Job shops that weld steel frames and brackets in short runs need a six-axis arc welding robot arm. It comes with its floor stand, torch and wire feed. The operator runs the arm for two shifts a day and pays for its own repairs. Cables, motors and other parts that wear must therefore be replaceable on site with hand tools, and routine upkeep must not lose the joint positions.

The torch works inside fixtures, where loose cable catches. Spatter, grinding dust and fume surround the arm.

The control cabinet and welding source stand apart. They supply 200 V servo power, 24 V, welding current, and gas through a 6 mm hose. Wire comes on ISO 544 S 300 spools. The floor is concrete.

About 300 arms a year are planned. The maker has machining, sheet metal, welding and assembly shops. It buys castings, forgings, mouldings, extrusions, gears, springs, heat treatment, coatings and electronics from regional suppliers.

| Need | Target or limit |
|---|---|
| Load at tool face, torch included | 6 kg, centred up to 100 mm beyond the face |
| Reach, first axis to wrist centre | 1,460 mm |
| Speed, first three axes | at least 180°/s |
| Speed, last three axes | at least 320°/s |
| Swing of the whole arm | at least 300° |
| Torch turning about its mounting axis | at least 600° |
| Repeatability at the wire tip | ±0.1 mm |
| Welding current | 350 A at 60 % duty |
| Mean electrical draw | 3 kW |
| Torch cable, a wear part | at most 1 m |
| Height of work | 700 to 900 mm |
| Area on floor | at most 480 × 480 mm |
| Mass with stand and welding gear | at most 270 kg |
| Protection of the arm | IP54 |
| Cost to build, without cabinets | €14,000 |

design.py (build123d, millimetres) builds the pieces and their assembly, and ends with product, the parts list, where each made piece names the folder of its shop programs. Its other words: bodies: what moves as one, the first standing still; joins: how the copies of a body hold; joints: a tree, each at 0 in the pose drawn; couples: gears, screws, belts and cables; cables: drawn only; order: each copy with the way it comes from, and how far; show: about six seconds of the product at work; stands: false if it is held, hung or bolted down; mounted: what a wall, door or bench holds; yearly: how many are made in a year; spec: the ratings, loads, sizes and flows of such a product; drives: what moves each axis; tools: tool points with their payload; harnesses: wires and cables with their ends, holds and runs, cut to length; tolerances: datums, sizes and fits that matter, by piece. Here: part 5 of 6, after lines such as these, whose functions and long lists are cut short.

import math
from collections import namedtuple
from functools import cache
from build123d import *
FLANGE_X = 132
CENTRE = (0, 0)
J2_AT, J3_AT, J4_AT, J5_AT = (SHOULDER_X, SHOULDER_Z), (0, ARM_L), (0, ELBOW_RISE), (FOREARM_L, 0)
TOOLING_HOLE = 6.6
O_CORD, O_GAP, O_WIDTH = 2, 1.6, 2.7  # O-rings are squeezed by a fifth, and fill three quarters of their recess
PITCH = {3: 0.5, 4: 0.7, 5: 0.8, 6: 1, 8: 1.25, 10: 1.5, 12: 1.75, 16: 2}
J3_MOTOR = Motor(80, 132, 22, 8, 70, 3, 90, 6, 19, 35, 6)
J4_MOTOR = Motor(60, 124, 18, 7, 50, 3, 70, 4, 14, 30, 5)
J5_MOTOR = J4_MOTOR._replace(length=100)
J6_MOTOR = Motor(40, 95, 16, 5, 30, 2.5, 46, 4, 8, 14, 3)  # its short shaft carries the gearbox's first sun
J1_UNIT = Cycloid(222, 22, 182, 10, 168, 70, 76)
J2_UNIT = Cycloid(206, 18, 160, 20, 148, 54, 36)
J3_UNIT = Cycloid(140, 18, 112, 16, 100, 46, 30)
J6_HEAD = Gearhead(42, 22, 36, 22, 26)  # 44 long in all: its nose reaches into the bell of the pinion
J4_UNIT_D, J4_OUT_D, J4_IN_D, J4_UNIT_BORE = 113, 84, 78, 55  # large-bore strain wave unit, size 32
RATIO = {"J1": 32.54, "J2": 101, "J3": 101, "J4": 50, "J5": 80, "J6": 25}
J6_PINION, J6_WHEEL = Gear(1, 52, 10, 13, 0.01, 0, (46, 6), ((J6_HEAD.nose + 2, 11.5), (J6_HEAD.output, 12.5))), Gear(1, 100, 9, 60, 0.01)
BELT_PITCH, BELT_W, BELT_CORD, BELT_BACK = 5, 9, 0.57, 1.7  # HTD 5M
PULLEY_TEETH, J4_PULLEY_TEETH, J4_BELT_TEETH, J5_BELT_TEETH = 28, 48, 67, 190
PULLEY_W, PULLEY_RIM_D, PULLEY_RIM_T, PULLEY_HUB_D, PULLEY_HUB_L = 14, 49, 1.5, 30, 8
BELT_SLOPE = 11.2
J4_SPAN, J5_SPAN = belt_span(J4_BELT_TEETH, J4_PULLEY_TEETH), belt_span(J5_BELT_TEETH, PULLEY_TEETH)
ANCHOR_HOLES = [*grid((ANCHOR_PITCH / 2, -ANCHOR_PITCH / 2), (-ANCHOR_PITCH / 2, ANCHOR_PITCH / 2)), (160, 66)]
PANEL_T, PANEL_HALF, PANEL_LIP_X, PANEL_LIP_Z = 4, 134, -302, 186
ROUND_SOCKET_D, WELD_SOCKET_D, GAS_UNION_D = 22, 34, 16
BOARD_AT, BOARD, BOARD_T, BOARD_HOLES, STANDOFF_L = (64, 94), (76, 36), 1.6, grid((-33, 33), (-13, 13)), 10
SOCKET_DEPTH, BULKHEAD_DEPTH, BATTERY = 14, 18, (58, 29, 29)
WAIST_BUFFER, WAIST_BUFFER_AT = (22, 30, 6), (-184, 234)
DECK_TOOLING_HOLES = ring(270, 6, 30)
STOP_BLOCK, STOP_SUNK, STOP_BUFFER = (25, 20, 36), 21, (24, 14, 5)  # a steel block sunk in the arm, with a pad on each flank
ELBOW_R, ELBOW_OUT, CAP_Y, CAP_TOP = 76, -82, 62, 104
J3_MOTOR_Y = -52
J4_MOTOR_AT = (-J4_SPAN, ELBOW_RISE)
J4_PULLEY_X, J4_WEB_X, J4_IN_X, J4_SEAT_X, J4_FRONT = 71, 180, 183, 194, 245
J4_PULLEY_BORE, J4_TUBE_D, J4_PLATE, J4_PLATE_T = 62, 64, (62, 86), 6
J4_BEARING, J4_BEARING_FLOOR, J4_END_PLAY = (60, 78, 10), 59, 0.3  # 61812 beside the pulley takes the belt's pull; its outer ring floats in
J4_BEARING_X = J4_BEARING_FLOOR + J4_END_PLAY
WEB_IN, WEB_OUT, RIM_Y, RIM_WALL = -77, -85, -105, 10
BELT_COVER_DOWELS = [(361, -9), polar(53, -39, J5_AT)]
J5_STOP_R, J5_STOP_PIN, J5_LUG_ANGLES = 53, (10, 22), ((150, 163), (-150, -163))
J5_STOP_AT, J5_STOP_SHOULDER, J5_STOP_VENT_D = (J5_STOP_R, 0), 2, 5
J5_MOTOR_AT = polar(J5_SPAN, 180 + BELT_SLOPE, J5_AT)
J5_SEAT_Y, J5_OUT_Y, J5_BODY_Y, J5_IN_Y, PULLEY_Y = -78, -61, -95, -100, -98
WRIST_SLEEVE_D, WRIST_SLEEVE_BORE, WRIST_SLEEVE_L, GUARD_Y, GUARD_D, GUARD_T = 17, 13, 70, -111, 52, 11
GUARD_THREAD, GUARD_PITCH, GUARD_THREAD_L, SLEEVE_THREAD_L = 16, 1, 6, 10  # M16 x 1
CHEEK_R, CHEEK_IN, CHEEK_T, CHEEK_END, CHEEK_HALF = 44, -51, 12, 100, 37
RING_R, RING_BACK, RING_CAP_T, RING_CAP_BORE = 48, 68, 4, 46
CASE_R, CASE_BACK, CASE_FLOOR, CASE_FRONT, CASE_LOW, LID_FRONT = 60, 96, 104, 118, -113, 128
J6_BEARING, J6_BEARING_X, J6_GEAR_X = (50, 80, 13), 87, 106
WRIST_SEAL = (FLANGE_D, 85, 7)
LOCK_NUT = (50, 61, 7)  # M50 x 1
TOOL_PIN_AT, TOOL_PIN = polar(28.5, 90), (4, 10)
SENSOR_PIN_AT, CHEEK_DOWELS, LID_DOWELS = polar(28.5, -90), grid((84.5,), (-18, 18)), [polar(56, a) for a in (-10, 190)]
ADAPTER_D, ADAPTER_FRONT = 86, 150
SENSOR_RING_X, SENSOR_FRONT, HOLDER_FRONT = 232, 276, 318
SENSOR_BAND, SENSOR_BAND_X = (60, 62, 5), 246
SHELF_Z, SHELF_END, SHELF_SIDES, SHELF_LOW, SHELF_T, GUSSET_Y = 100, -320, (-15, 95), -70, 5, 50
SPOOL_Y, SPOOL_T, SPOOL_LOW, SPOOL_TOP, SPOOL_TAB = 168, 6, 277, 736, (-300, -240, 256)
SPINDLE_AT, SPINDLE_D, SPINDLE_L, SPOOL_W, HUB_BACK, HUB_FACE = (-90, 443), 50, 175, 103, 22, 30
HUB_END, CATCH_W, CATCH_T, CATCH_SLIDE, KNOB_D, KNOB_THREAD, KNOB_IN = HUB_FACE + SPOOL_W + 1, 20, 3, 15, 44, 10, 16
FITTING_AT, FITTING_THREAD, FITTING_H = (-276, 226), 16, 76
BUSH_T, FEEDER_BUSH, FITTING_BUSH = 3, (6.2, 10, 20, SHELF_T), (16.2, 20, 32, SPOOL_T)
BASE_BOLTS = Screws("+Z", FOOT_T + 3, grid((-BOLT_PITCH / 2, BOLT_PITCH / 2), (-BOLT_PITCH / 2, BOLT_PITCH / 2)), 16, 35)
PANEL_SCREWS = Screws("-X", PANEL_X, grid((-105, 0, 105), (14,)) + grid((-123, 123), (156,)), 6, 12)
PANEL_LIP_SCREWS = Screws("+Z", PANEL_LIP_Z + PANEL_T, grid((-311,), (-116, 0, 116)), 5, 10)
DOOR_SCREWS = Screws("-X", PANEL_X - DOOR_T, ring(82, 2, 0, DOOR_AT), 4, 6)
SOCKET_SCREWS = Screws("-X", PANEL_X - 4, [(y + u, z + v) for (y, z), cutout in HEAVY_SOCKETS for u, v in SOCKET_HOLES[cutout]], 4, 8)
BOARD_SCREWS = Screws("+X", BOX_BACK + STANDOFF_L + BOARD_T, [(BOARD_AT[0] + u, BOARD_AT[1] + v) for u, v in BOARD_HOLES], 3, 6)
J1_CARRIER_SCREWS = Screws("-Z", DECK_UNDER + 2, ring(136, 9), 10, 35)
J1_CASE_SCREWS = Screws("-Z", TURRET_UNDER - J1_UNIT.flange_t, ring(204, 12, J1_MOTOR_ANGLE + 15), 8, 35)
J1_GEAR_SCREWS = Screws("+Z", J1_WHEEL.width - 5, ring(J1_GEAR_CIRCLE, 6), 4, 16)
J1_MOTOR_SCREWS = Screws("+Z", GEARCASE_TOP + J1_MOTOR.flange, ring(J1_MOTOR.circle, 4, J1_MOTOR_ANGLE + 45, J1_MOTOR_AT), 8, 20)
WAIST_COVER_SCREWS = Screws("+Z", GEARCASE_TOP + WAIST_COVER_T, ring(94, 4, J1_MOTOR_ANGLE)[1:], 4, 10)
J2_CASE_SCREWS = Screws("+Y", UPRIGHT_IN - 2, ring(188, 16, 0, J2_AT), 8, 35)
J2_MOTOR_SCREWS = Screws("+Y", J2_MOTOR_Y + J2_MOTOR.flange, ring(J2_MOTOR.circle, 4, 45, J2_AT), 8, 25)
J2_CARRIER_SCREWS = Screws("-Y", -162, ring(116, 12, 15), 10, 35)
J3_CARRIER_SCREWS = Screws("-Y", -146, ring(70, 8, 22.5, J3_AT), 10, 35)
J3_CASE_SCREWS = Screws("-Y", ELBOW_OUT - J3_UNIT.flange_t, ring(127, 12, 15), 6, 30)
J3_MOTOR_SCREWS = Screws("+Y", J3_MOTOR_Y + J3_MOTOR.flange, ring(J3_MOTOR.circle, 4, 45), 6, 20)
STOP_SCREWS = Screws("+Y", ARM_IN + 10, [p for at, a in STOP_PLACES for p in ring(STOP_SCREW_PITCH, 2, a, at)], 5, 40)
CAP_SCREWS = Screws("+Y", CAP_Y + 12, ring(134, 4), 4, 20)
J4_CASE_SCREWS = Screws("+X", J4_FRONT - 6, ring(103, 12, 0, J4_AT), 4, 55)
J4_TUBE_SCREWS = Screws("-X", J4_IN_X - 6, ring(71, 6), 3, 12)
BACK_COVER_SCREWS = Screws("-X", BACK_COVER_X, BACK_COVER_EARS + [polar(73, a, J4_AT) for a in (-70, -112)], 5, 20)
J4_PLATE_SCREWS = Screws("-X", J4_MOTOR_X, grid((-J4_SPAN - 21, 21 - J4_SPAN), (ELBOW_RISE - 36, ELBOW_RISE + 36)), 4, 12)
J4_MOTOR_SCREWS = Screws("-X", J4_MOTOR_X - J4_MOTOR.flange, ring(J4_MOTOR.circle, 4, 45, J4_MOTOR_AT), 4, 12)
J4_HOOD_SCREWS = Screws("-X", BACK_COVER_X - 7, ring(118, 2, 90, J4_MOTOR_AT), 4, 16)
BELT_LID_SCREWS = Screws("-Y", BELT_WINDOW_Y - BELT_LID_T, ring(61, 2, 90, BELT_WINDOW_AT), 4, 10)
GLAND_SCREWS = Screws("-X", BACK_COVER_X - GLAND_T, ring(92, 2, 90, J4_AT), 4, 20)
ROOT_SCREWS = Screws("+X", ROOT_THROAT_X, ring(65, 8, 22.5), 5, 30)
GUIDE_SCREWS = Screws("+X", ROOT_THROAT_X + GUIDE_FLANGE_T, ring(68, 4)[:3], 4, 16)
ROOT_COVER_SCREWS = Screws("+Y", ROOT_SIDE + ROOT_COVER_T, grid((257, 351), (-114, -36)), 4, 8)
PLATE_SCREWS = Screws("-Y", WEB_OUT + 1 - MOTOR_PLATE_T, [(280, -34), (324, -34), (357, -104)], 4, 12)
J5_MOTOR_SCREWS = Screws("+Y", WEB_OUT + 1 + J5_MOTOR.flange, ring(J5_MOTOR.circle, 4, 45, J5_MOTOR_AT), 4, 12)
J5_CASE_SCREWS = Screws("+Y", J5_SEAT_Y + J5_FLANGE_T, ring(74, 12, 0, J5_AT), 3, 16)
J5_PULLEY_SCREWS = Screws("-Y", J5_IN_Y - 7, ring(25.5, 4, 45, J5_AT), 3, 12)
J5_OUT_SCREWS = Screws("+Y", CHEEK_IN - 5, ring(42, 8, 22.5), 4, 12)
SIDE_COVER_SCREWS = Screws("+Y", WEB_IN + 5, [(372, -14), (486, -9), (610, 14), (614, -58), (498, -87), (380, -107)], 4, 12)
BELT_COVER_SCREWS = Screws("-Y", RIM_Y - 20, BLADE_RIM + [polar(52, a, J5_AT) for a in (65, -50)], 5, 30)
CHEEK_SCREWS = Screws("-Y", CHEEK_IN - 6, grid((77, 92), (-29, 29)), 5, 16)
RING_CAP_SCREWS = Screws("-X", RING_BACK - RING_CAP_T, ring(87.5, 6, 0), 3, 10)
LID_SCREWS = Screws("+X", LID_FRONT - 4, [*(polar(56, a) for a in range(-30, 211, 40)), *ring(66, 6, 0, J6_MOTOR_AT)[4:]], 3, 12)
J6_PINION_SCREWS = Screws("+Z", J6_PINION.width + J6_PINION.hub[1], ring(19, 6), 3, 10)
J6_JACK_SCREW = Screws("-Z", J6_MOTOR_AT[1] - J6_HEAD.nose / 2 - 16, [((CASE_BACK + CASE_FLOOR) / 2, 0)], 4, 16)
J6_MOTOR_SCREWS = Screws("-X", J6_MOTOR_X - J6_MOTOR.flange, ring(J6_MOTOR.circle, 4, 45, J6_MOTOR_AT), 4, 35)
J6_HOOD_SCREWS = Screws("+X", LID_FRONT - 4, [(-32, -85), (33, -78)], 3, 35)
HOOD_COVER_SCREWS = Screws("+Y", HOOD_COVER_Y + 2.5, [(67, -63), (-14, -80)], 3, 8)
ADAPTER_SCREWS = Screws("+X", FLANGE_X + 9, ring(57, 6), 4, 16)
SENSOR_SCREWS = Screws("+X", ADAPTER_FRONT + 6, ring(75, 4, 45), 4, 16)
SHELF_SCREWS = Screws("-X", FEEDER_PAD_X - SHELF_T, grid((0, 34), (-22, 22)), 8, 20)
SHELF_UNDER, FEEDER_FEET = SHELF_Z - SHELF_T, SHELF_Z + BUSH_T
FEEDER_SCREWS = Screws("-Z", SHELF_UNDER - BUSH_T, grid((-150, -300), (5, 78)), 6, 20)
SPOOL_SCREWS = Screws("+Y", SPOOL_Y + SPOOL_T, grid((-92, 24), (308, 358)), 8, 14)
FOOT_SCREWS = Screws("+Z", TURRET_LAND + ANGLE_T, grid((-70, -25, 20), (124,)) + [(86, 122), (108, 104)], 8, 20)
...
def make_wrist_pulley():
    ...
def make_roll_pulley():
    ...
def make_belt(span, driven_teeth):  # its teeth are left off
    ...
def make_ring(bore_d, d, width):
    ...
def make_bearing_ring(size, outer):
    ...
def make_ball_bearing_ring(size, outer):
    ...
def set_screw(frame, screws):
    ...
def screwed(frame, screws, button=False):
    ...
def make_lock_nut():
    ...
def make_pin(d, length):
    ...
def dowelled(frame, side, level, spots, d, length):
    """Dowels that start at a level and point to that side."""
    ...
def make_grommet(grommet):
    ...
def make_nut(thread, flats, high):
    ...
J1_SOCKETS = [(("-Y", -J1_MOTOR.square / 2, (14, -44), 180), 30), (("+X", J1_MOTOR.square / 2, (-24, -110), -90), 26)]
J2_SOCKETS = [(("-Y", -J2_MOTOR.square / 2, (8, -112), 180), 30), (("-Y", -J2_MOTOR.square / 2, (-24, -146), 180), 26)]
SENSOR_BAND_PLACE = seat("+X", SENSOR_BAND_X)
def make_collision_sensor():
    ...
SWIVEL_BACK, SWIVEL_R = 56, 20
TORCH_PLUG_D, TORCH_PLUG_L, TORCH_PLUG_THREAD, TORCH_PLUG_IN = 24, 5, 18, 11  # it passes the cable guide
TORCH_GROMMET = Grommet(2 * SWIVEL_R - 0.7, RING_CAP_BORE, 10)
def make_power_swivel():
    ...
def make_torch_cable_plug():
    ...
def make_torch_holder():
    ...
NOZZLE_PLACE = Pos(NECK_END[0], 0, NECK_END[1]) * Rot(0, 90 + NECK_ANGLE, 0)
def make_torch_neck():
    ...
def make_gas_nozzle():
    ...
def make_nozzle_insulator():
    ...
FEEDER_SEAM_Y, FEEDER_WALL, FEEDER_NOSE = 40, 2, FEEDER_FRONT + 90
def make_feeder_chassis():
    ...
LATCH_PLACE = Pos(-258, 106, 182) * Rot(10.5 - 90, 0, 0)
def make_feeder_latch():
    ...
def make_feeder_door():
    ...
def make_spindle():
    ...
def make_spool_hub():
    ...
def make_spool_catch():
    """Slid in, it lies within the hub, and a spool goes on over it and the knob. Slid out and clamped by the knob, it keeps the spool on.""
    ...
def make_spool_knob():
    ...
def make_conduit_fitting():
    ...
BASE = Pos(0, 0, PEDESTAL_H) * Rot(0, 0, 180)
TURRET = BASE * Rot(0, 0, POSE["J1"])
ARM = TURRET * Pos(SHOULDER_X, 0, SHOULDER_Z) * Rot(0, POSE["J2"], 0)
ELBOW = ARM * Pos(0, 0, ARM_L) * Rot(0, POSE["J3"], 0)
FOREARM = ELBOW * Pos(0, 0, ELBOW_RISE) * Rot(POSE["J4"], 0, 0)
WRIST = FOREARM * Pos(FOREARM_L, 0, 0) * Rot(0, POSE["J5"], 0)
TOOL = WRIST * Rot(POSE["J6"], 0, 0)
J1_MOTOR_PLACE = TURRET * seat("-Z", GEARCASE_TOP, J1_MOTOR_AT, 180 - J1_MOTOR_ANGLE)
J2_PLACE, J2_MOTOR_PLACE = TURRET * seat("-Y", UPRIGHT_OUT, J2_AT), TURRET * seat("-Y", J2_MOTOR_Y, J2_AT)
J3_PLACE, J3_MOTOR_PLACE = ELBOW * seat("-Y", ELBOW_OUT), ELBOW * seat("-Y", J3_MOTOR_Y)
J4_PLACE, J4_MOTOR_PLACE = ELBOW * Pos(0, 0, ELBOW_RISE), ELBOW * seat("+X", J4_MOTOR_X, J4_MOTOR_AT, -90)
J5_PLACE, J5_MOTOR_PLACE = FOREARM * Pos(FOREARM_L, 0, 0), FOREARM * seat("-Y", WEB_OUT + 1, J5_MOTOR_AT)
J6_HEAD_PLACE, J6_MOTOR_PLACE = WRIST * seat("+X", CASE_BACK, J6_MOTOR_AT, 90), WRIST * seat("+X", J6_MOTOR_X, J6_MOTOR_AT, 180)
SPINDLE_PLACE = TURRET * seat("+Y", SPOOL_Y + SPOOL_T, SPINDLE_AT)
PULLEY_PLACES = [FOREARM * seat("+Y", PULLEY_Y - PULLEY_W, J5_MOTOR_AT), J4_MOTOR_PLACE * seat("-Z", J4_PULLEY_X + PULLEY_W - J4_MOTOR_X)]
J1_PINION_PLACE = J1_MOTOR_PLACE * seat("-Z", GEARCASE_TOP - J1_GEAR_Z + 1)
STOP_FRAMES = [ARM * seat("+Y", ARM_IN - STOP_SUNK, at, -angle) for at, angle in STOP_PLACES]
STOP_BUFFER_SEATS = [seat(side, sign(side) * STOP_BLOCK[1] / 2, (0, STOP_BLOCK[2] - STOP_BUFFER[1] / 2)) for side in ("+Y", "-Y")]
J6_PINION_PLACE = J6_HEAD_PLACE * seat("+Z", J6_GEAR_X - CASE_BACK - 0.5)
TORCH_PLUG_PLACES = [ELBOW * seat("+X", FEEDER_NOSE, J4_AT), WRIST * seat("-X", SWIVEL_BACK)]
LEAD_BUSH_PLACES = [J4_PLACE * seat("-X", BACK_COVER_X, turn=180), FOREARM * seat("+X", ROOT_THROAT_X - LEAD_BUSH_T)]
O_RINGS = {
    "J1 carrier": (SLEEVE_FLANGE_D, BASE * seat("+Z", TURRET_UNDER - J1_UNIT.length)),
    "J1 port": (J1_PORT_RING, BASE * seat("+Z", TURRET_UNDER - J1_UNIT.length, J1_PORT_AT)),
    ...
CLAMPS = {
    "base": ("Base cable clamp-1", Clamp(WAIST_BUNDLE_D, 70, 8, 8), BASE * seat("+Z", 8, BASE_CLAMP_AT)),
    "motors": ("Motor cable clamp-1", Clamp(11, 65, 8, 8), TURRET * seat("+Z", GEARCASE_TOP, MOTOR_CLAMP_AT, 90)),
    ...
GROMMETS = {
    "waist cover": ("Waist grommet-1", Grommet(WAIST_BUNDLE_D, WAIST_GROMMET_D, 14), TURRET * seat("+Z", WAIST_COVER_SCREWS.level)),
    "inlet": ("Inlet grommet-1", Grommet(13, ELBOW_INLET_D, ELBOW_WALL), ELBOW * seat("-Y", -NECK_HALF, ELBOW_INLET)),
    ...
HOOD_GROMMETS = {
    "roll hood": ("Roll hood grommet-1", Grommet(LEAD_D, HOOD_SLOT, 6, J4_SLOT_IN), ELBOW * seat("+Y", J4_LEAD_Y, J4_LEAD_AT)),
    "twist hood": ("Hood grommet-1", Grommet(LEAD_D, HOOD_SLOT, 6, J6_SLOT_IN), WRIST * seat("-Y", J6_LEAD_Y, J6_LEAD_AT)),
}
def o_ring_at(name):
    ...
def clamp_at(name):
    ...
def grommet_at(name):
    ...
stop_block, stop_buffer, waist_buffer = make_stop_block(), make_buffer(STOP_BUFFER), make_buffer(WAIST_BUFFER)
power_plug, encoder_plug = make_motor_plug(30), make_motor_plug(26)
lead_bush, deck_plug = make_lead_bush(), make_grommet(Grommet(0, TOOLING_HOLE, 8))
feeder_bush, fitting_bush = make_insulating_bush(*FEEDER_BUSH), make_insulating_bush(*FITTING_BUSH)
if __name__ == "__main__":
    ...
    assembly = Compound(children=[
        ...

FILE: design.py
        *screwed(TURRET, J2_MOTOR_SCREWS),  # J2 motor screw
        J1_MOTOR_PLACE * seat(*J1_SOCKETS[0][0]) * power_plug,  # Power plug-1
        J2_MOTOR_PLACE * seat(*J2_SOCKETS[0][0]) * power_plug,  # Power plug-2
        J1_MOTOR_PLACE * seat(*J1_SOCKETS[1][0]) * encoder_plug,  # Encoder plug-1
        J2_MOTOR_PLACE * seat(*J2_SOCKETS[1][0]) * encoder_plug,  # Encoder plug-2
        ARM * make_lower_arm(),  # Lower arm-1
        *screwed(ARM, J2_CARRIER_SCREWS),  # J2 carrier screw
        *[frame * stop_block for frame in STOP_FRAMES],  # Stop block
        *[frame * place * stop_buffer for frame in STOP_FRAMES for place in STOP_BUFFER_SEATS],  # Stop buffer
        *screwed(ARM, STOP_SCREWS),  # Buffer screw
        ARM * seat("-Y", ELBOW_OUT, J3_AT) * make_cycloid_carrier(J3_UNIT),  # J3 reducer carrier-1
        *screwed(ARM, J3_CARRIER_SCREWS),  # J3 carrier screw
        J3_PLACE * make_cycloid_case(J3_UNIT),  # J3 reducer case-1
        J3_PLACE * make_cycloid_input(J3_UNIT, J3_MOTOR, ELBOW_OUT - J3_MOTOR_Y),  # J3 reducer input-1
        *screwed(ELBOW, J3_CASE_SCREWS),  # J3 case screw
        ELBOW * make_elbow_housing(),  # Elbow housing-1
        J3_MOTOR_PLACE * make_motor_case(J3_MOTOR, "J3"),  # J3 motor-1
        J3_MOTOR_PLACE * make_motor_rotor(J3_MOTOR),  # J3 rotor-1
        *screwed(ELBOW, J3_MOTOR_SCREWS),  # J3 motor screw
        ELBOW * make_elbow_cap(),  # Elbow cap-1
        *screwed(ELBOW, CAP_SCREWS),  # Elbow cap screw
        J4_PLACE * make_roll_reducer_housing(),  # J4 reducer housing-1
        FOREARM * make_roll_reducer_output(),  # J4 reducer output-1
        J4_PLACE * make_roll_wave_generator(),  # J4 reducer input-1
        *screwed(ELBOW, J4_CASE_SCREWS),  # J4 reducer screw
        J4_PLACE * make_roll_drive_tube(),  # Roll drive tube-1
        *screwed(J4_PLACE, J4_TUBE_SCREWS),  # Drive tube screw
        J4_PLACE * seat("+X", J4_PULLEY_X) * make_roll_pulley(),  # Roll pulley-1
        ELBOW * seat("+X", J4_PULLEY_X + (PULLEY_W - BELT_W) / 2, J4_MOTOR_AT) * make_belt(J4_SPAN, J4_PULLEY_TEETH),  # Roll belt-1
        FOREARM * make_roll_shaft(),  # Roll shaft-1
        FOREARM * make_cable_guide(),  # Cable guide-1
        *screwed(FOREARM, GUIDE_SCREWS),  # Cable guide screw
        ELBOW * make_back_cover(),  # Back cover-1
        J4_PLACE * seat("+X", J4_BEARING_X) * make_ball_bearing_ring(J4_BEARING, True),  # Roll bearing outer ring-1
        J4_PLACE * seat("+X", J4_BEARING_X) * make_ball_bearing_ring(J4_BEARING, False),  # Roll bearing inner ring-1
        *[place * lead_bush for place in LEAD_BUSH_PLACES],  # Lead bush
        ELBOW * make_lead_gland(),  # Lead gland-1
        *screwed(ELBOW, GLAND_SCREWS),  # Lead gland screw
        ELBOW * make_belt_window_lid(),  # Belt window lid-1
        *screwed(ELBOW, BELT_LID_SCREWS),  # Belt window screw
        *screwed(ELBOW, BACK_COVER_SCREWS),  # Back cover screw
        ELBOW * make_roll_motor_plate(),  # Roll motor plate-1
        *screwed(ELBOW, J4_PLATE_SCREWS),  # Roll plate screw
        J4_MOTOR_PLACE * make_motor_case(J4_MOTOR, "J4"),  # J4 motor-1
        J4_MOTOR_PLACE * make_motor_rotor(J4_MOTOR),  # J4 rotor-1
        *screwed(ELBOW, J4_MOTOR_SCREWS),  # J4 motor screw
        ELBOW * make_roll_motor_hood(),  # Roll motor hood-1
        *screwed(ELBOW, J4_HOOD_SCREWS),  # Roll hood screw
        FOREARM * make_forearm(),  # Forearm-1
        *screwed(FOREARM, ROOT_SCREWS),  # Forearm screw
        FOREARM * make_root_cover(),  # Root cover-1
        *screwed(FOREARM, ROOT_COVER_SCREWS),  # Root cover screw
        FOREARM * make_side_cover(),  # Side cover-1
        *screwed(FOREARM, SIDE_COVER_SCREWS),  # Side cover screw
        FOREARM * make_belt_cover(),  # Belt cover-1
        *screwed(FOREARM, BELT_COVER_SCREWS),  # Belt cover screw
        *dowelled(FOREARM, "-Y", RIM_Y + 9, BELT_COVER_DOWELS, 5, 16),  # Belt cover dowel
        FOREARM * make_motor_plate(),  # Motor plate-1
        *screwed(FOREARM, PLATE_SCREWS),  # Motor plate screw
        J5_MOTOR_PLACE * make_motor_case(J5_MOTOR, "J5"),  # J5 motor-1
        J5_MOTOR_PLACE * make_motor_rotor(J5_MOTOR),  # J5 rotor-1
        *screwed(FOREARM, J5_MOTOR_SCREWS),  # J5 motor screw
        PULLEY_PLACES[0] * make_motor_pulley(PULLEY_RIM_D),  # Motor pulley-1
        PULLEY_PLACES[1] * make_motor_pulley(0),  # Roll motor pulley-1
        *[set_screw(place, PULLEY_SET_SCREW) for place in PULLEY_PLACES],  # Pulley set screw
        FOREARM * seat("-Y", PULLEY_Y, J5_AT) * make_wrist_pulley(),  # Wrist pulley-1
        FOREARM * seat("-Y", PULLEY_Y - (PULLEY_W - BELT_W) / 2, J5_MOTOR_AT, BELT_SLOPE) * make_belt(J5_SPAN, PULLEY_TEETH),  # Timing belt-1
        *screwed(FOREARM, J5_PULLEY_SCREWS),  # Pulley screw
        J5_PLACE * make_bend_reducer_housing(),  # J5 reducer housing-1

        WRIST * make_bend_reducer_output(),  # J5 reducer output-1
        J5_PLACE * make_bend_wave_generator(),  # J5 reducer input-1
        *screwed(FOREARM, J5_CASE_SCREWS),  # J5 reducer screw
        WRIST * make_wrist_cheek(),  # Wrist cheek-1
        WRIST * seat("-Y", CHEEK_IN + 2) * make_wrist_sleeve(),  # Wrist sleeve-1
        WRIST * seat("-Y", GUARD_Y) * make_wire_guard(),  # Wire guard-1
        WRIST * seat("-Y", CHEEK_IN - J5_STOP_SHOULDER, J5_STOP_AT) * make_pin(*J5_STOP_PIN),  # Wrist stop pin-1
        *dowelled(WRIST, "-Y", CHEEK_IN + 9, CHEEK_DOWELS, 5, 16),  # Cheek dowel
        *screwed(WRIST, J5_OUT_SCREWS),  # J5 output screw
        WRIST * make_wrist_housing(),  # Wrist housing-1
        *screwed(WRIST, CHEEK_SCREWS),  # Cheek screw
        WRIST * seat("+X", J6_BEARING_X) * make_bearing_ring(J6_BEARING, True),  # J6 bearing outer ring-1
        TOOL * seat("+X", J6_BEARING_X) * make_bearing_ring(J6_BEARING, False),  # J6 bearing inner ring-1
        TOOL * seat("-X", J6_BEARING_X) * make_lock_nut(),  # J6 lock nut-1
        WRIST * make_bearing_cap(),  # Bearing cap-1
        *screwed(WRIST, RING_CAP_SCREWS),  # Bearing cap screw
        TOOL * make_tool_flange(),  # Tool flange-1
        TOOL * seat("+X", J6_GEAR_X, turn=-90 + 180 / J6_WHEEL.teeth) * make_twist_gear(),  # Twist gear-1
        J6_HEAD_PLACE * make_gearhead_housing(),  # J6 reducer housing-1
        J6_HEAD_PLACE * make_gearhead_output(),  # J6 reducer output-1
        J6_MOTOR_PLACE * make_gearhead_input(),  # J6 reducer input-1
        J6_PINION_PLACE * make_twist_pinion(),  # Twist pinion-1
        *screwed(J6_PINION_PLACE, J6_PINION_SCREWS),  # Twist pinion screw
        set_screw(WRIST, J6_JACK_SCREW),  # Twist set screw-1
        J6_MOTOR_PLACE * make_motor_case(J6_MOTOR, "J6"),  # J6 motor-1
        J6_MOTOR_PLACE * make_motor_rotor(J6_MOTOR),  # J6 rotor-1
        *screwed(WRIST, J6_MOTOR_SCREWS),  # J6 motor screw
        WRIST * make_wrist_lid(),  # Wrist lid-1
        WRIST * seat("-X", LID_FRONT) * make_ring(*WRIST_SEAL),  # Wrist seal-1
        *screwed(WRIST, LID_SCREWS),  # Wrist lid screw
        *dowelled(WRIST, "+X", CASE_FRONT - 7, LID_DOWELS, 3, 16),  # Lid dowel
        WRIST * make_twist_motor_hood(),  # Twist motor hood-1
        *screwed(WRIST, J6_HOOD_SCREWS),  # Twist hood screw
        WRIST * make_twist_hood_cover(),  # Twist hood cover-1
        *screwed(WRIST, HOOD_COVER_SCREWS),  # Hood cover screw
        TOOL * seat("+X", FLANGE_X - 6, TOOL_PIN_AT) * make_pin(*TOOL_PIN),  # Flange dowel-1
        TOOL * make_torch_adapter(),  # Torch adapter-1
        *screwed(TOOL, ADAPTER_SCREWS),  # Adapter screw
        TOOL * seat("+X", ADAPTER_FRONT - 6, SENSOR_PIN_AT) * make_pin(*TOOL_PIN),  # Flange dowel-2
        WRIST * seat("-X", RING_CAP_X) * make_grommet(TORCH_GROMMET),  # Torch cable grommet-1
        WRIST * make_power_swivel(),  # Torch cable stem-1
        TOOL * make_collision_sensor(),  # Collision sensor-1
        TOOL * SENSOR_BAND_PLACE * make_ring(*SENSOR_BAND),  # Sensor boot band-1
        *screwed(TOOL, SENSOR_SCREWS),  # Sensor screw
        TOOL * make_torch_holder(),  # Torch holder-1
        TOOL * make_torch_neck(),  # Torch neck-1
        TOOL * NOZZLE_PLACE * make_gas_nozzle(),  # Gas nozzle-1
        TOOL * NOZZLE_PLACE * make_nozzle_insulator(),  # Nozzle insulator-1
        ELBOW * make_feeder_shelf(),  # Feeder shelf-1
        ELBOW * make_shelf_gusset(),  # Shelf gusset-1
        *screwed(ELBOW, SHELF_SCREWS),  # Shelf screw
        ELBOW * make_feeder_chassis(),  # Wire feeder-1
        ELBOW * make_feeder_door(),  # Wire feeder door-1
        ELBOW * LATCH_PLACE * make_feeder_latch(),  # Wire feeder latch-1
        *[place * make_torch_cable_plug() for place in TORCH_PLUG_PLACES],  # Torch cable plug
        *screwed(ELBOW, FEEDER_SCREWS),  # Feeder screw
        *[ELBOW * seat(*face_of, at) * feeder_bush for face_of in (("+Z", SHELF_Z), ("-Z", SHELF_UNDER)) for at in FEEDER_SCREWS.spots],  # Feeder bush
        TURRET * make_spool_foot(),  # Spool foot-1
        *screwed(TURRET, FOOT_SCREWS),  # Spool foot screw
        TURRET * make_spool_bracket(),  # Spool bracket-1
        *screwed(TURRET, SPOOL_SCREWS, button=True),  # Spool bracket screw
        SPINDLE_PLACE * make_spindle(),  # Spool spindle-1
        SPINDLE_PLACE * make_spool_hub(),  # Spool hub-1
        SPINDLE_PLACE * make_spool_catch(),  # Spool catch-1
        SPINDLE_PLACE * make_spool_knob(),  # Spool knob-1
        TURRET * seat("-Y", SPOOL_Y, SPINDLE_AT) * make_nut(16, 24, 14.8),  # Spindle nut-1
        *[TURRET * seat(*face_of, FITTING_AT) * fitting_bush for face_of in (("+Z", SPOOL_TOP), ("-Z", SPOOL_TOP - SPOOL_T))],  # Fitting bush
        TURRET * seat("+Z", SPOOL_TOP + BUSH_T, FITTING_AT) * make_conduit_fitting(),  # Conduit fitting-1
        TURRET * seat("-Z", SPOOL_TOP - SPOOL_T - BUSH_T, FITTING_AT) * make_nut(FITTING_THREAD, 24, 8),  # Fitting nut-1
        TURRET * make_cable_outrigger(),  # Cable outrigger-1
        *screwed(TURRET, OUTRIGGER_SCREWS),  # Outrigger screw
        clamp_at("base"),  # Base cable clamp-1
        clamp_at("motors"),  # Motor cable clamp-1
        clamp_at("waist"),  # Waist cable clamp-1
        clamp_at("shoulder"),  # Shoulder cable clamp-1
        clamp_at("arm low"),  # Arm cable clamp-1
        clamp_at("arm high"),  # Arm cable clamp-2
        clamp_at("elbow"),  # Elbow cable clamp-1
        clamp_at("side"),  # Neck cable clamp-1
        clamp_at("shelf"),  # Shelf cable clamp-1
        clamp_at("blade root"),  # Forearm cable clamp-1
        clamp_at("blade"),  # Forearm cable clamp-2
        clamp_at("blade end"),  # Blade end cable clamp-1
        clamp_at("wrist"),  # Wrist cable clamp-1
        grommet_at("inlet"),  # Inlet grommet-1
        grommet_at("outlet"),  # Outlet grommet-1
        grommet_at("J5 well"),  # Well grommet-1
        grommet_at("J6 well"),  # Well grommet-2
        grommet_at("waist cover"),  # Waist grommet-1
        grommet_at("sleeve"),  # Sleeve grommet-1
        grommet_at("roll hood"),  # Roll hood grommet-1
        grommet_at("twist hood"),  # Hood grommet-1
        o_ring_at("J1 carrier"),  # J1 carrier O-ring-1
        o_ring_at("J1 port"),  # J1 port O-ring-1
        o_ring_at("J1 case"),  # J1 case O-ring-1
        o_ring_at("J1 motor"),  # J1 motor O-ring-1
        o_ring_at("J2 carrier"),  # J2 carrier O-ring-1
        o_ring_at("J2 case"),  # J2 case O-ring-1
        o_ring_at("J2 motor"),  # J2 motor O-ring-1
        o_ring_at("J3 carrier"),  # J3 carrier O-ring-1
        o_ring_at("J3 case"),  # J3 case O-ring-1
        o_ring_at("J3 motor"),  # J3 motor O-ring-1
    ])


# ================================================================ the product
def point(frame, *at):
    return [round(v, 3) for v in (frame * Pos(*at)).position]


def heading(frame, *along):
    along = way(along[0]) if isinstance(along[0], str) else Vector(*along).normalized()
    return [round(v, 6) for v in (frame * Pos(along)).position - frame.position]


def copies(name, count):
    return [f"{name}-{k + 1}" for k in range(count)]


def threads(d, axis, start, end, spots=(CENTRE,), male=False, pitch=None):
    return [{"male": male, "d": d, "pitch": pitch or PITCH[d], "from": list(spot(axis, start, at)), "to": list(spot(axis, end, at))} for at in spots]


CREAM, BLACK, YELLOW = "#cdd0b4 paint", "black paint", "#c9a93a"
MADE = {
    ("mild steel S235", "#5c4c40 paint"): ["Floor plate"],
    ("mild steel S235", "#30261f paint"): ["Column", "Top plate"],
    ("alloy steel 42CrMo4", f"{YELLOW} paint"): ["Stop block"],
    ("cast iron", CREAM): ["Base"],
    ("ductile iron", CREAM): ["Turret", "Lower arm"],
    ("aluminium A356", CREAM): ["Elbow housing", "Elbow cap", "Back cover", "Roll motor hood", "Forearm", "Side cover", "Belt cover", "Wrist housing", "Wrist lid", "Twist motor hood", "Twist hood cover"],
    ("aluminium 6061-T6", CREAM): ["Wrist cheek", "Bearing cap", "Lead gland"],
    ("aluminium 5052-H32", CREAM): ["Root cover", "Belt window lid"],
    ("aluminium 6061-T6", "aluminium"): ["Roll drive tube", "Wire guard"],
    ("acetal (POM)", "black plastic"): ["Cable guide"],
    ("rubber NBR", "black rubber"): ["Lead bush"],
    ("phenolic laminate", "black plastic"): ["Torch adapter"],
    ("mild steel S235", BLACK): ["Connector panel", "Battery door", "Waist cover", "Spool bracket", "Spool foot", "Cable outrigger", "Feeder shelf", "Shelf gusset"],
    ("mild steel S235", "blackened steel"): ["Motor plate", "Roll motor plate"],
    ("steel C45", "blackened steel"): ["Waist sleeve", "Wrist sleeve"],
    ("alloy steel 42CrMo4", "blackened steel"): ["Roll shaft", "Tool flange"],
    ("alloy steel 42CrMo4", "steel"): ["Waist pinion", "Waist gear", "Twist pinion", "Twist gear"],
    ("FR4", "green"): ["Battery board"],
}
SCREWS = {
    "Base bolt": BASE_BOLTS, "Panel screw": PANEL_SCREWS, "Socket screw": SOCKET_SCREWS, "Board screw": BOARD_SCREWS, "Door screw": DOOR_SCREWS,
    "J1 carrier screw": J1_CARRIER_SCREWS, "J1 case screw": J1_CASE_SCREWS, "J1 motor screw": J1_MOTOR_SCREWS, "Waist cover screw": WAIST_COVER_SCREWS,
    "J2 case screw": J2_CASE_SCREWS, "J2 motor screw": J2_MOTOR_SCREWS, "J2 carrier screw": J2_CARRIER_SCREWS, "Buffer screw": STOP_SCREWS,
    "J3 carrier screw": J3_CARRIER_SCREWS, "J3 case screw": J3_CASE_SCREWS, "J3 motor screw": J3_MOTOR_SCREWS, "Elbow cap screw": CAP_SCREWS,
    "Drive tube screw": J4_TUBE_SCREWS, "Back cover screw": BACK_COVER_SCREWS, "J4 reducer screw": J4_CASE_SCREWS, "J4 motor screw": J4_MOTOR_SCREWS,
    "Roll hood screw": J4_HOOD_SCREWS, "Forearm screw": ROOT_SCREWS, "Root cover screw": ROOT_COVER_SCREWS, "Side cover screw": SIDE_COVER_SCREWS,
    "Belt cover screw": BELT_COVER_SCREWS, "Motor plate screw": PLATE_SCREWS, "J5 motor screw": J5_MOTOR_SCREWS, "Pulley screw": J5_PULLEY_SCREWS,
    "J5 reducer screw": J5_CASE_SCREWS, "J5 output screw": J5_OUT_SCREWS, "Cheek screw": CHEEK_SCREWS, "Bearing cap screw": RING_CAP_SCREWS,
    "Twist pinion screw": J6_PINION_SCREWS, "J6 motor screw": J6_MOTOR_SCREWS, "Wrist lid screw": LID_SCREWS, "Twist hood screw": J6_HOOD_SCREWS,
    "Adapter screw": ADAPTER_SCREWS, "Sensor screw": SENSOR_SCREWS, "Shelf screw": SHELF_SCREWS, "Feeder screw": FEEDER_SCREWS,
    "Spool foot screw": FOOT_SCREWS, "Spool bracket screw": SPOOL_SCREWS, "Outrigger screw": OUTRIGGER_SCREWS,
    "Panel lip screw": PANEL_LIP_SCREWS, "Roll plate screw": J4_PLATE_SCREWS, "Cable guide screw": GUIDE_SCREWS,
    "Lead gland screw": GLAND_SCREWS, "Belt window screw": BELT_LID_SCREWS, "Hood cover screw": HOOD_COVER_SCREWS, "Waist gear screw": J1_GEAR_SCREWS,
}
COUNTS = {name: len(screws.spots) for name, screws in SCREWS.items()} | {
    "Floor anchor": len(ANCHOR_HOLES), "Base washer": 4, "Deck plug": len(DECK_TOOLING_HOLES), "Board standoff": 4, "Stop block": 3, "Stop buffer": 6, "Arm cable clamp": 2, "Forearm cable clamp": 2,
    "Well grommet": 2, "Lead bush": 2, "Belt cover dowel": 2, "Cheek dowel": 2, "Lid dowel": 2,
}

pieces = {name: {"folder": name.lower().replace(" ", "_"), "material": material, "finish": finish} for (material, finish), names in MADE.items() for name in names}
pieces |= {name: {"bought": f"{'ISO7380' if s is SPOOL_SCREWS else 'ISO4762'} M{s.thread}x{s.length} with thread lock", "finish": "blackened steel"} for name, s in SCREWS.items()}
pieces["J2 case screw"]["finish"] = pieces["J4 reducer screw"]["finish"] = CREAM
pieces["Buffer screw"]["finish"] = pieces["J2 motor screw"]["finish"] = "zinc steel"
pieces["Wrist sleeve"]["threads"] = threads(GUARD_THREAD, "Z", SLEEVE_NOSE_Z, WRIST_SLEEVE_L - SLEEVE_THREAD_L, male=True, pitch=GUARD_PITCH)
pieces["Wire guard"]["threads"] = threads(GUARD_THREAD, "Z", 0, GUARD_THREAD_L, pitch=GUARD_PITCH)  # fitted with thread lock


def buy(name, sold_as, material, finish, grams, tapped=None):
    pieces[name] = {"bought": sold_as, "material": material, "finish": finish, "grams": grams} | ({"threads": tapped} if tapped else {})


for axis, rating, brake, grams in [
    ("J1", "100 flange, 1.5 kW, 4.8 N m, to 5000 rpm", 8, 5600), ("J2", "130 flange, 2 kW, 9.6 N m, to 4000 rpm", 14, 9500), ("J3", "80 flange, 1 kW, 3.2 N m, to 5000 rpm", 3.8, 3300),
    ("J4", "60 flange, 400 W, 1.27 N m, to 6000 rpm", 1.3, 1600), ("J5", "60 flange, 200 W, 0.64 N m, to 6000 rpm", 1.3, 1200), ("J6", "40 flange, 100 W, 0.32 N m, to 6000 rpm", 0.38, 550),
]:
    sold_as = f"AC servo motor, {rating}, 200 V, with shaft seal, 24 V holding brake {brake} N m and 17-bit multi-turn absolute encoder"
    buy(f"{axis} motor", sold_as, "aluminium", BLACK, 0.75 * grams)
    buy(f"{axis} rotor", sold_as, "steel", "steel", 0.25 * grams)
for axis, unit, size, grams, input_grams in [("J1", J1_UNIT, "hollow, flanged input, size 50C, 490 N m", 13500, 790), ("J2", J2_UNIT, "size 80, 784 N m", 10500, 370), ("J3", J3_UNIT, "size 25, 245 N m", 4200, 250)]:
    sold_as = f"two-stage cycloidal reducer, {size}, {RATIO[axis]} to 1, sealed, with angular contact main bearings"
    buy(f"{axis} reducer case", sold_as, "alloy steel", CREAM if axis == "J2" else "blackened steel", 0.36 * grams, threads(8, "Z", 0, unit.flange_t, CYCLOID_HOLES[unit][0]) if axis == "J2" else None)
    buy(f"{axis} reducer carrier", sold_as, "alloy steel", "steel", 0.59 * grams, threads(10, "Z", unit.length, unit.length - CARRIER_THREAD_L, CYCLOID_HOLES[unit][2]))
    buy(f"{axis} reducer input", sold_as, "alloy steel", "steel", input_grams, threads(J1_GEAR_SCREWS.thread, "Z", *J1_IN_FLANGE, J1_IN_HOLES) if axis == "J1" else None)
ROLL_UNIT = f"strain wave reducer, large-bore hollow unit 32, {RATIO['J4']} to 1, 43 N m, bore {J4_UNIT_BORE}, sealed and greased for life, with crossed roller output bearing"
buy("J4 reducer housing", ROLL_UNIT, "alloy steel", CREAM, 1400)
buy("J4 reducer output", ROLL_UNIT, "bearing steel", "steel", 400, threads(5, "X", J4_FRONT, tip(ROOT_SCREWS), ROOT_SCREWS.spots))
buy("J4 reducer input", ROLL_UNIT, "alloy steel", "steel", 500, threads(3, "X", J4_IN_X, tip(J4_TUBE_SCREWS), J4_TUBE_SCREWS.spots))
TWIST_UNIT = f"precision planetary gearbox 42, two stages, {RATIO['J6']} to 1, 12 N m, 5 arcmin, flange output, first sun on the motor's shaft"
buy("J6 reducer housing", TWIST_UNIT, "alloy steel", "grey steel", 260)
buy("J6 reducer output", TWIST_UNIT, "alloy steel", "steel", 100, threads(3, "Z", J6_HEAD.nose_l, J6_HEAD.nose_l - 8, J6_PINION_SCREWS.spots))
buy("J6 reducer input", TWIST_UNIT, "alloy steel", "steel", 20)
BEND_UNIT = "strain wave reducer, flat hollow unit 17, 80 to 1, 22 N m, bore 19, with crossed roller output bearing"
buy("J5 reducer housing", BEND_UNIT, "alloy steel", CREAM, 450)
buy("J5 reducer output", BEND_UNIT, "bearing steel", "steel", 190, threads(4, "Y", J5_OUT_Y, tip(J5_OUT_SCREWS), J5_OUT_SCREWS.spots))
buy("J5 reducer input", BEND_UNIT, "alloy steel", "steel", 100, threads(3, "Y", J5_IN_Y, tip(J5_PULLEY_SCREWS), about(J5_PULLEY_SCREWS, J5_AT)))
for name, grams in (("outer", 162), ("inner", 108)):
    buy(f"J6 bearing {name} ring", "sealed crossed roller bearing 50 x 80 x 13, 20.9 kN", "bearing steel", "ground steel", grams)
for name, grams in (("outer", 55), ("inner", 49)):
    buy(f"Roll bearing {name} ring", "thin section ball bearing 61812-2RZ, 60 x 78 x 10, sealed and greased for life, 11.4 kN", "bearing steel", "ground steel", grams)
buy("J6 lock nut", "thin bearing lock nut M50x1 with thread lock", "steel", "blackened steel", 50, threads(LOCK_NUT[0], "Z", 0, LOCK_NUT[2], pitch=1))
buy("Waist seal", "radial lip seal 60 x 80 x 8 NBR", "rubber NBR", "black rubber", 25)
buy("Wrist seal", "radial lip seal 70 x 85 x 7 FKM", "rubber FKM", "black rubber", 20)
for name, teeth, grams in (("Timing belt", J5_BELT_TEETH, 33), ("Roll belt", J4_BELT_TEETH, 12)):
    buy(name, f"timing belt HTD 5M, {BELT_W} wide, endless, {BELT_PITCH * teeth} long, {teeth} teeth", "rubber", "black rubber", grams)
    pieces[name]["flexible"] = True
PULLEY = f"timing pulley HTD 5M, {PULLEY_TEETH} teeth, {BELT_W} mm belt"
for name, kind, grams in (("Motor pulley", "two flanges", 58), ("Roll motor pulley", "plain", 54)):
    buy(name, f"{PULLEY}, {kind}, bore 14, keyway", "aluminium 6061", "aluminium", grams, threads(4, "X", PULLEY_SET_SCREW.level - PULLEY_SET_SCREW.length, PULLEY_HUB_D / 2, PULLEY_SET_SCREW.spots))
buy("Wrist pulley", f"{PULLEY}, two flanges, no hub, stepped bore with four screw holes", "aluminium 6061", "aluminium", 33)
buy("Roll pulley", f"timing pulley HTD 5M, {J4_PULLEY_TEETH} teeth, {BELT_W} mm belt, two flanges, no hub, bore {J4_PULLEY_BORE} H7", "aluminium 6061", "aluminium", 54)
buy("Floor anchor", "wedge anchor M16 with nut and washer", "steel", "#4a3c32 paint", 110)
buy("Base diamond pin", "hardened diamond locating pin, head 8 x 8, shank 6 m6 x 12", "steel", "ground steel", 4.7)
for name, size, grams in (("Waist stop buffer", WAIST_BUFFER, 5), ("Stop buffer", STOP_BUFFER, 2)):
    buy(name, "polyurethane buffer pad {} x {} x {}, 95 Shore A".format(*size), "polyurethane", f"{YELLOW} plastic", grams)
for name, size, grams in (("Feeder bush", FEEDER_BUSH, 1.7), ("Fitting bush", FITTING_BUSH, 4)):
    buy(name, "insulating shoulder washer {} x {} x {}, glass epoxy".format(*size), "FR4", "black plastic", grams)
buy("Motor socket", "heavy-duty modular bulkhead socket, size 24 B, 500 V, 8 crimp contacts of 40 A, 32 of 16 A, and earth", "aluminium", "grey paint", 340)
buy("Encoder socket", "heavy-duty bulkhead socket, size 10 B, 42 crimp contacts, 10 A 250 V", "aluminium", "grey paint", 210)
for name, sold_as, d, grams in [("Feeder socket", "circular bulkhead socket M22, 8 pins, 10 A", ROUND_SOCKET_D, 70), ("Welding current socket", "insulated welding current socket 400 A with three screw terminals", WELD_SOCKET_D, 160)]:
    buy(name, sold_as, "brass", "black plastic", grams, threads(d, "Z", 0, -BULKHEAD_DEPTH, male=True, pitch=1))
    buy(f"{name} nut", f"panel nut M{d}x1", "brass", "nickel", round(grams / 7), threads(d, "Z", 0, 5, pitch=1))
buy("Gas union", "bulkhead gas union M16x1 for 6 mm hose", "brass", "brass", 55, threads(GAS_UNION_D, "Z", 0, -BULKHEAD_DEPTH, male=True, pitch=1))
buy("Gas union nut", "panel nut M16x1", "brass", "brass", 8, threads(GAS_UNION_D, "Z", 0, 5, pitch=1))
buy("Power plug", "angled circular servo plug MIL-DTL-5015 20-22, 3 pins of 46 A and 3 of 13 A, 500 V", "zinc", "#3a3a38 paint", 120, threads(22, "Z", 0, -8, male=True, pitch=1))
buy("Encoder plug", "angled circular encoder plug M17, 8 pins", "zinc", "#3a3a38 paint", 70, threads(18, "Z", 0, -8, male=True, pitch=1))
for axis, sockets in (("J1", J1_SOCKETS), ("J2", J2_SOCKETS)):
    pieces[f"{axis} motor"]["threads"] = [t for (side, level, at, _), d in sockets for t in threads(d - 8, side, level, level - sign(side) * 9, [at], pitch=1)]
buy("Earth washer", "contact washer M4, 12 across", "steel", "zinc steel", 1)
buy("Board standoff", "hexagon standoff M3 x 10, male-female", "brass", "brass", 2, threads(3, "Z", 0, -PANEL_T, male=True) + threads(3, "Z", STANDOFF_L, 3))
buy("Encoder battery", "primary lithium encoder battery 3.6 V 8.5 Ah in a self-adhesive holder, with fuse protection and lead", "ABS", "black plastic", 65)
for copy, clamp, _ in CLAMPS.values():
    sold_as, grams = f"rubber-lined cable clamp {clamp.bore} on a pillar M{clamp.thread} x {clamp.height}, with thread lock", (2 * clamp.bore + clamp.height) * (clamp.thread / 8) ** 2
    buy(copy[:-2], sold_as, "steel", CREAM if copy.startswith(("Arm", "Elbow")) else BLACK, grams, threads(clamp.thread, "Z", 0, -clamp.stud, male=True))
for copy, grommet, _ in GROMMETS.values():
    buy(copy[:-2], f"split cable grommet {grommet.d} for a bundle of {grommet.bore}", "rubber NBR", "black rubber", round(grommet.d**2 * grommet.length / 800))
buy("Torch cable grommet", f"cable grommet {RING_CAP_BORE} for a cable of {2 * SWIVEL_R}", "rubber NBR", "black rubber", 6)
buy("Deck plug", f"push-in blanking plug for a hole of {TOOLING_HOLE}", "rubber NBR", "black rubber", 0.6)
for copy, grommet, _ in HOOD_GROMMETS.values():
    buy(copy[:-2], f"split slide-in cable grommet for a slot of {HOOD_SLOT} and a bundle of {grommet.bore}", "rubber NBR", "black rubber", 1)

for name, (bore_d, _) in O_RINGS.items():
    buy(f"{name} O-ring", f"O-ring {bore_d} x {O_CORD} NBR", "rubber NBR", "black rubber", round(bore_d / 80, 1))
TORCH = "air-cooled robot MIG torch 350 A, 45 degree neck, in a holder with an insulated 24 V contact that the seated neck keeps closed"
SENSOR = "torch collision sensor, 24 V, normally closed, with endless rotary power joint, two signal slip rings and an M5 signal socket"
FEEDER = "robot wire feeder, four rolls, 24 V 80 W, with gas valve and an M5 socket for the torch's sensor"
SPINDLE = "wire spool spindle 50 with friction brake, driving pin and sliding catch"
buy("Collision sensor", SENSOR, "aluminium", BLACK, 750)
buy("Sensor boot band", SENSOR, "stainless steel", "stainless steel", 8)
buy("Torch cable stem", SENSOR, "brass", "black plastic", 300, threads(TORCH_PLUG_THREAD, "X", SWIVEL_BACK, SWIVEL_BACK + TORCH_PLUG_IN + 1, pitch=1.5))
buy("Torch cable plug", "coaxial power pin of a 350 A torch cable, with swivel nut M18x1.5", "brass", "black plastic", 38, threads(TORCH_PLUG_THREAD, "Z", 0, -TORCH_PLUG_IN, male=True, pitch=1.5))
buy("Torch holder", TORCH, "PA6-GF30", "black plastic", 180, threads(22, "X", SENSOR_FRONT, SENSOR_FRONT - 15, male=True, pitch=1.5))
pieces["Collision sensor"]["threads"] = threads(22, "X", SENSOR_FRONT, SENSOR_FRONT - 16, pitch=1.5)
buy("Torch neck", TORCH, "copper", BLACK, 520)
buy("Gas nozzle", TORCH, "copper", "chrome", 80)
buy("Nozzle insulator", TORCH, "FR4", "#8a7a55 plastic", 19)
buy("Wire feeder", FEEDER, "steel", BLACK, 5200, threads(6, "Z", FEEDER_FEET, tip(FEEDER_SCREWS), FEEDER_SCREWS.spots))
pieces["Wire feeder"]["threads"] += threads(TORCH_PLUG_THREAD, "X", FEEDER_NOSE, FEEDER_NOSE - TORCH_PLUG_IN - 1, [J4_AT], pitch=1.5)
buy("Wire feeder door", FEEDER, "steel", "#b5352d paint", 600)
buy("Wire feeder latch", FEEDER, "ABS", "black plastic", 10)
buy("Spool spindle", SPINDLE, "steel", "zinc steel", 700, threads(16, "Z", -SPOOL_T, -SPOOL_T - 16, male=True))
buy("Spool hub", SPINDLE, "PA6", "black plastic", 250, threads(KNOB_THREAD, "Z", HUB_END, HUB_END - KNOB_IN - 3))
buy("Spool catch", SPINDLE, "steel", "zinc steel", 15)
buy("Spool knob", SPINDLE, "PA6", "black plastic", 45, threads(KNOB_THREAD, "Z", HUB_END + CATCH_T, HUB_END - KNOB_IN, male=True))
buy("Conduit fitting", "wire conduit quick coupling M16", "brass", "#b9b48e paint", 190, threads(FITTING_THREAD, "Z", 0, -32, male=True))
pieces |= {
    "Base washer": {"bought": "ISO7089 M16"}, "Earth screw": {"bought": "ISO4762 M4x6"}, "Flange dowel": {"bought": "ISO2338 4x10"},
    "Spindle nut": {"bought": "ISO4032 M16 with thread lock"}, "Fitting nut": {"bought": "ISO4035 M16 with thread lock"},
    "Grease plug": {"bought": "ISO4026 M8x8 with thread sealant"}, "Grease drain plug": {"bought": "ISO4026 M12x12 with thread sealant"},
}
pieces |= {name: {"bought": f"ISO2338 {size}"} for name, size in (("Base dowel", "8x20"), ("Belt cover dowel", "5x16"), ("Cheek dowel", "5x16"), ("Lid dowel", "3x16"), ("Wrist stop pin", "10x22"))}
SET_SCREWS = {"Waist": J1_SET_SCREW, "Pinion": J1_KEY_SCREW, "Pulley": PULLEY_SET_SCREW, "Twist": J6_JACK_SCREW}
pieces |= {f"{name} set screw": {"bought": f"ISO4026 M{s.thread}x{s.length} with thread lock"} for name, s in SET_SCREWS.items()}

# ---------------------------------------------------------------- bodies and order of assembly
FRAMES = {
    "base": BASE, "turret": TURRET, "lower arm": ARM, "elbow": ELBOW, "forearm": FOREARM, "wrist": WRIST, "flange": TOOL, "spool": TURRET,
    "J1 centre gear": TURRET, "J1 rotor": TURRET, "J2 rotor": TURRET, "J3 rotor": ELBOW, "J4 input": ELBOW, "J4 rotor": ELBOW,
    "J5 input": FOREARM, "J5 rotor": FOREARM, "J6 pinion": WRIST, "J6 rotor": WRIST,
}
bodies = {body: [] for body in FRAMES}


def put(body, name, side, travel=None, *others):
    """All copies of a piece join a body from that side; others are (body, name) for the rest of a bought unit."""
    names = []
    for owner, piece in ((body, name), *others):
        these = [piece] if piece[0] == "@" or piece[-2] == "-" else copies(piece, COUNTS.get(piece, 1))
        bodies[owner] += [n for n in these if n[0] != "@"]
        names += these
    return {"put": names, "from": heading(FRAMES[body], side) if isinstance(side, str) else side, "travel": travel or SCREWS[name].length + 25}


def group(name, *steps):
    return {"group": name, "steps": list(steps)}


order = [
    put("base", "Floor plate", "+Z", 30),
    put("base", "Column", "+Z", 30),
    put("base", "Top plate", "+Z", 30),
    put("base", "Floor anchor", "+Z", 40),
    put("base", "Base dowel", "+Z", 30, ("base", "Base diamond pin")),
    group(
        "base",
        put("base", "Base", "+Z", 30),
        put("base", "Deck plug", "+Z", 80),
        put("base", "Waist sleeve", "+Z", 100),
        put("base", "J1 carrier O-ring", "+Z", 140, ("base", "J1 port O-ring")),
        put("base", "Grease drain plug", "-Y", 25),
        put("base", "Waist stop buffer-1", "+Y", 30),
        put("base", "Waist stop buffer-2", "-Y", 30),
        put("base", "Base cable clamp", "+Z", 10) | {"path": [[0, 0, 25], [200, 0, 0]]},
    ),
    group(
        "J1 reducer",
        put("turret", "J1 reducer case", "+Z", 30, ("base", "J1 reducer carrier"), ("J1 centre gear", "J1 reducer input")),
        put("J1 centre gear", "Waist gear", "+Z", 30),
        put("J1 centre gear", "Waist gear screw", "+Z"),
    ),
    group(
        "waist",
        put("turret", "Turret", "+Z", 30),
        put("turret", "J1 case O-ring", "-Z", 20),
        put("turret", "@J1 reducer", "-Z", 100),
        put("turret", "J1 case screw", "-Z"),
        put("base", "@base", "-Z", 150),
        put("base", "J1 carrier screw", "-Z", 220),
    ),
    put("base", "@waist", "+Z", 40),
    put("base", "Base washer", "+Z", 30),
    put("base", "Base bolt", "+Z"),
    put("turret", "Waist seal", "+Z", 30, ("turret", "Grease plug-1"), ("turret", "Grease plug-5")),
    put("turret", "Waist cover", "+Z", 30),
    put("turret", "Waist cover screw", "+Z"),
    put("turret", "Waist grommet", "+Z", 30),
    put("turret", "Spool foot", "+Y", 90),
    put("turret", "Spool foot screw", "+Z"),
    put("turret", "J2 case O-ring", "-Y", 40),
    put("turret", "J2 reducer case", "-Y", 60, ("lower arm", "J2 reducer carrier"), ("J2 rotor", "J2 reducer input")),
    put("turret", "J2 case screw", "+Y", 70),
    put("turret", "J2 motor O-ring", "+Y", 20, ("turret", "Grease plug-6")),
    put("turret", "J2 motor", "+Y", 80, ("J2 rotor", "J2 rotor")),
    put("turret", "J2 motor screw", "+Y", 200),
    group(
        "J1 motor",
        put("turret", "J1 motor", "+Z", 30, ("J1 rotor", "J1 rotor")),
        put("J1 rotor", "Waist pinion", "-Z", 40),
        put("J1 rotor", "Waist set screw", heading(J1_PINION_PLACE, "+Y"), 20),
        put("J1 rotor", "Pinion set screw", heading(J1_PINION_PLACE, "+X"), 20),
    ),
    put("turret", "J1 motor O-ring", "+Z", 20),
    put("turret", "@J1 motor", "+Z", 70),
    put("turret", "J1 motor screw", "+Z", 190),
    put("turret", "Power plug-1", heading(J1_MOTOR_PLACE, "-Y"), 20),
    put("turret", "Encoder plug-1", heading(J1_MOTOR_PLACE, "+X"), 20),
    put("turret", "Encoder plug-2", "-Z", 10) | {"path": [[0, 0, -10], [-250, 0, 0]]},
    put("turret", "Power plug-2", "-Z", 10) | {"path": [[0, 0, -10], [-250, 0, 0]]},
    group(
        "lower arm",
        put("lower arm", "Lower arm", "-Y", 30),
        put("lower arm", "Stop block", "+Y", 40),
        put("lower arm", "Stop buffer", "+Y", 30),
        put("lower arm", "Buffer screw", "+Y"),
        put("lower arm", "J2 carrier O-ring", "+Y", 50, ("lower arm", "J3 carrier O-ring")),
    ),
    put("lower arm", "@lower arm", "-Y", 70),
    put("lower arm", "J2 carrier screw", "-Y"),
    group(
        "J4 reducer",
        put("elbow", "J4 reducer housing", "+X", 30, ("forearm", "J4 reducer output"), ("J4 input", "J4 reducer input")),
        put("J4 input", "Roll drive tube", "-X", 30),
        put("J4 input", "Drive tube screw", "-X", 130),
        put("J4 input", "Roll pulley", "-X", 40),
        put("J4 input", "Roll bearing inner ring", "-X", 30, ("elbow", "Roll bearing outer ring")),
    ),
    group(
        "J4 motor",
        put("elbow", "Roll motor plate", "-X", 30),
        put("elbow", "J4 motor", "-X", 40, ("J4 rotor", "J4 rotor")),
        put("elbow", "J4 motor screw", "-X", 140),
        put("J4 rotor", "Roll motor pulley", "+X", 40),
        put("J4 rotor", "Pulley set screw-2", "-Z", 60),
    ),
    group(
        "elbow",
        put("elbow", "Elbow housing", "+Y", 30),
        put("elbow", "Grease plug-7", "-Z", 20),
        put("elbow", "J3 case O-ring", "-Y", 40),
        put("elbow", "J3 reducer case", "-Y", 60, ("lower arm", "J3 reducer carrier"), ("J3 rotor", "J3 reducer input")),
        put("elbow", "J3 case screw", "-Y"),
        put("elbow", "J3 motor O-ring", "+Y", 130),
        put("elbow", "J3 motor", "+Y", 170, ("J3 rotor", "J3 rotor")),
        put("elbow", "J3 motor screw", "+Y", 150),
        put("elbow", "@J4 reducer", "+X", 200),
        put("elbow", "J4 reducer screw", "+X"),
        put("forearm", "Roll shaft", "+X", 220),
        put("elbow", "Roll belt", "-X", 40),
        put("elbow", "Back cover", "-X", 50),
        put("elbow", "Back cover screw", "-X"),
        # The belt is held open through the window, and the plain pulley enters it with the plate at the inner end of its slots.
        # A spring balance then draws the motor outward with 120 N while the plate is screwed tight.
        put("elbow", "@J4 motor", "-X", 60) | {"path": [[3 * v for v in heading(ELBOW, "+Y")], [60 * v for v in heading(ELBOW, "-X")]]},
        put("elbow", "Roll plate screw", "-X", 140),
        put("elbow", "Belt window lid", "-Y", 20),
        put("elbow", "Belt window screw", "-Y"),
    ),
    put("elbow", "@elbow", "+Y", 60),
    put("lower arm", "J3 carrier screw", "-Y"),
    put("lower arm", "Grease plug-2", "-Y", 20, ("lower arm", "Grease plug-3")),
    group(
        "J5 motor",
        put("forearm", "Motor plate", "-Y", 30),
        put("forearm", "J5 motor", "+Y", 40, ("J5 rotor", "J5 rotor")),
        put("forearm", "J5 motor screw", "+Y", 110),
    ),
    put("forearm", "Forearm", "+X", 40),
    put("forearm", "Forearm screw", "+X", 140),
    put("forearm", "J5 reducer housing", "+Y", 50, ("wrist", "J5 reducer output"), ("J5 input", "J5 reducer input")),
    put("forearm", "J5 reducer screw", "+Y"),
    put("J5 input", "Wrist pulley", "-Y", 30),
    put("J5 input", "Pulley screw", "-Y"),
    put("forearm", "@J5 motor", "-Y", 140),
    # The belt is hooked over the wrist pulley, and the motor's pulley slides onto its shaft inside the loop, with the plate at the inner end of its slots.
    # A spring balance then draws the motor back with 80 N while the plate is screwed tight.
    put("forearm", "Timing belt", "-Y", 30),
    put("J5 rotor", "Motor pulley", "-Y", 40),
    put("J5 rotor", "Pulley set screw-1", "+X", 22) | {"path": [[22 * v for v in heading(FOREARM, "+X")], [40 * v for v in heading(FOREARM, "-Y")]]},
    put("forearm", "Motor plate screw", "-Y"),
    put("forearm", "Forearm cable clamp", "-Y", 40, ("forearm", "Blade end cable clamp"), ("forearm", "Belt cover dowel")),
    group("flange", put("flange", "Tool flange", "+X", 30), put("flange", "Twist gear", "-X", 50), put("flange", "Flange dowel-1", "+X", 20)),
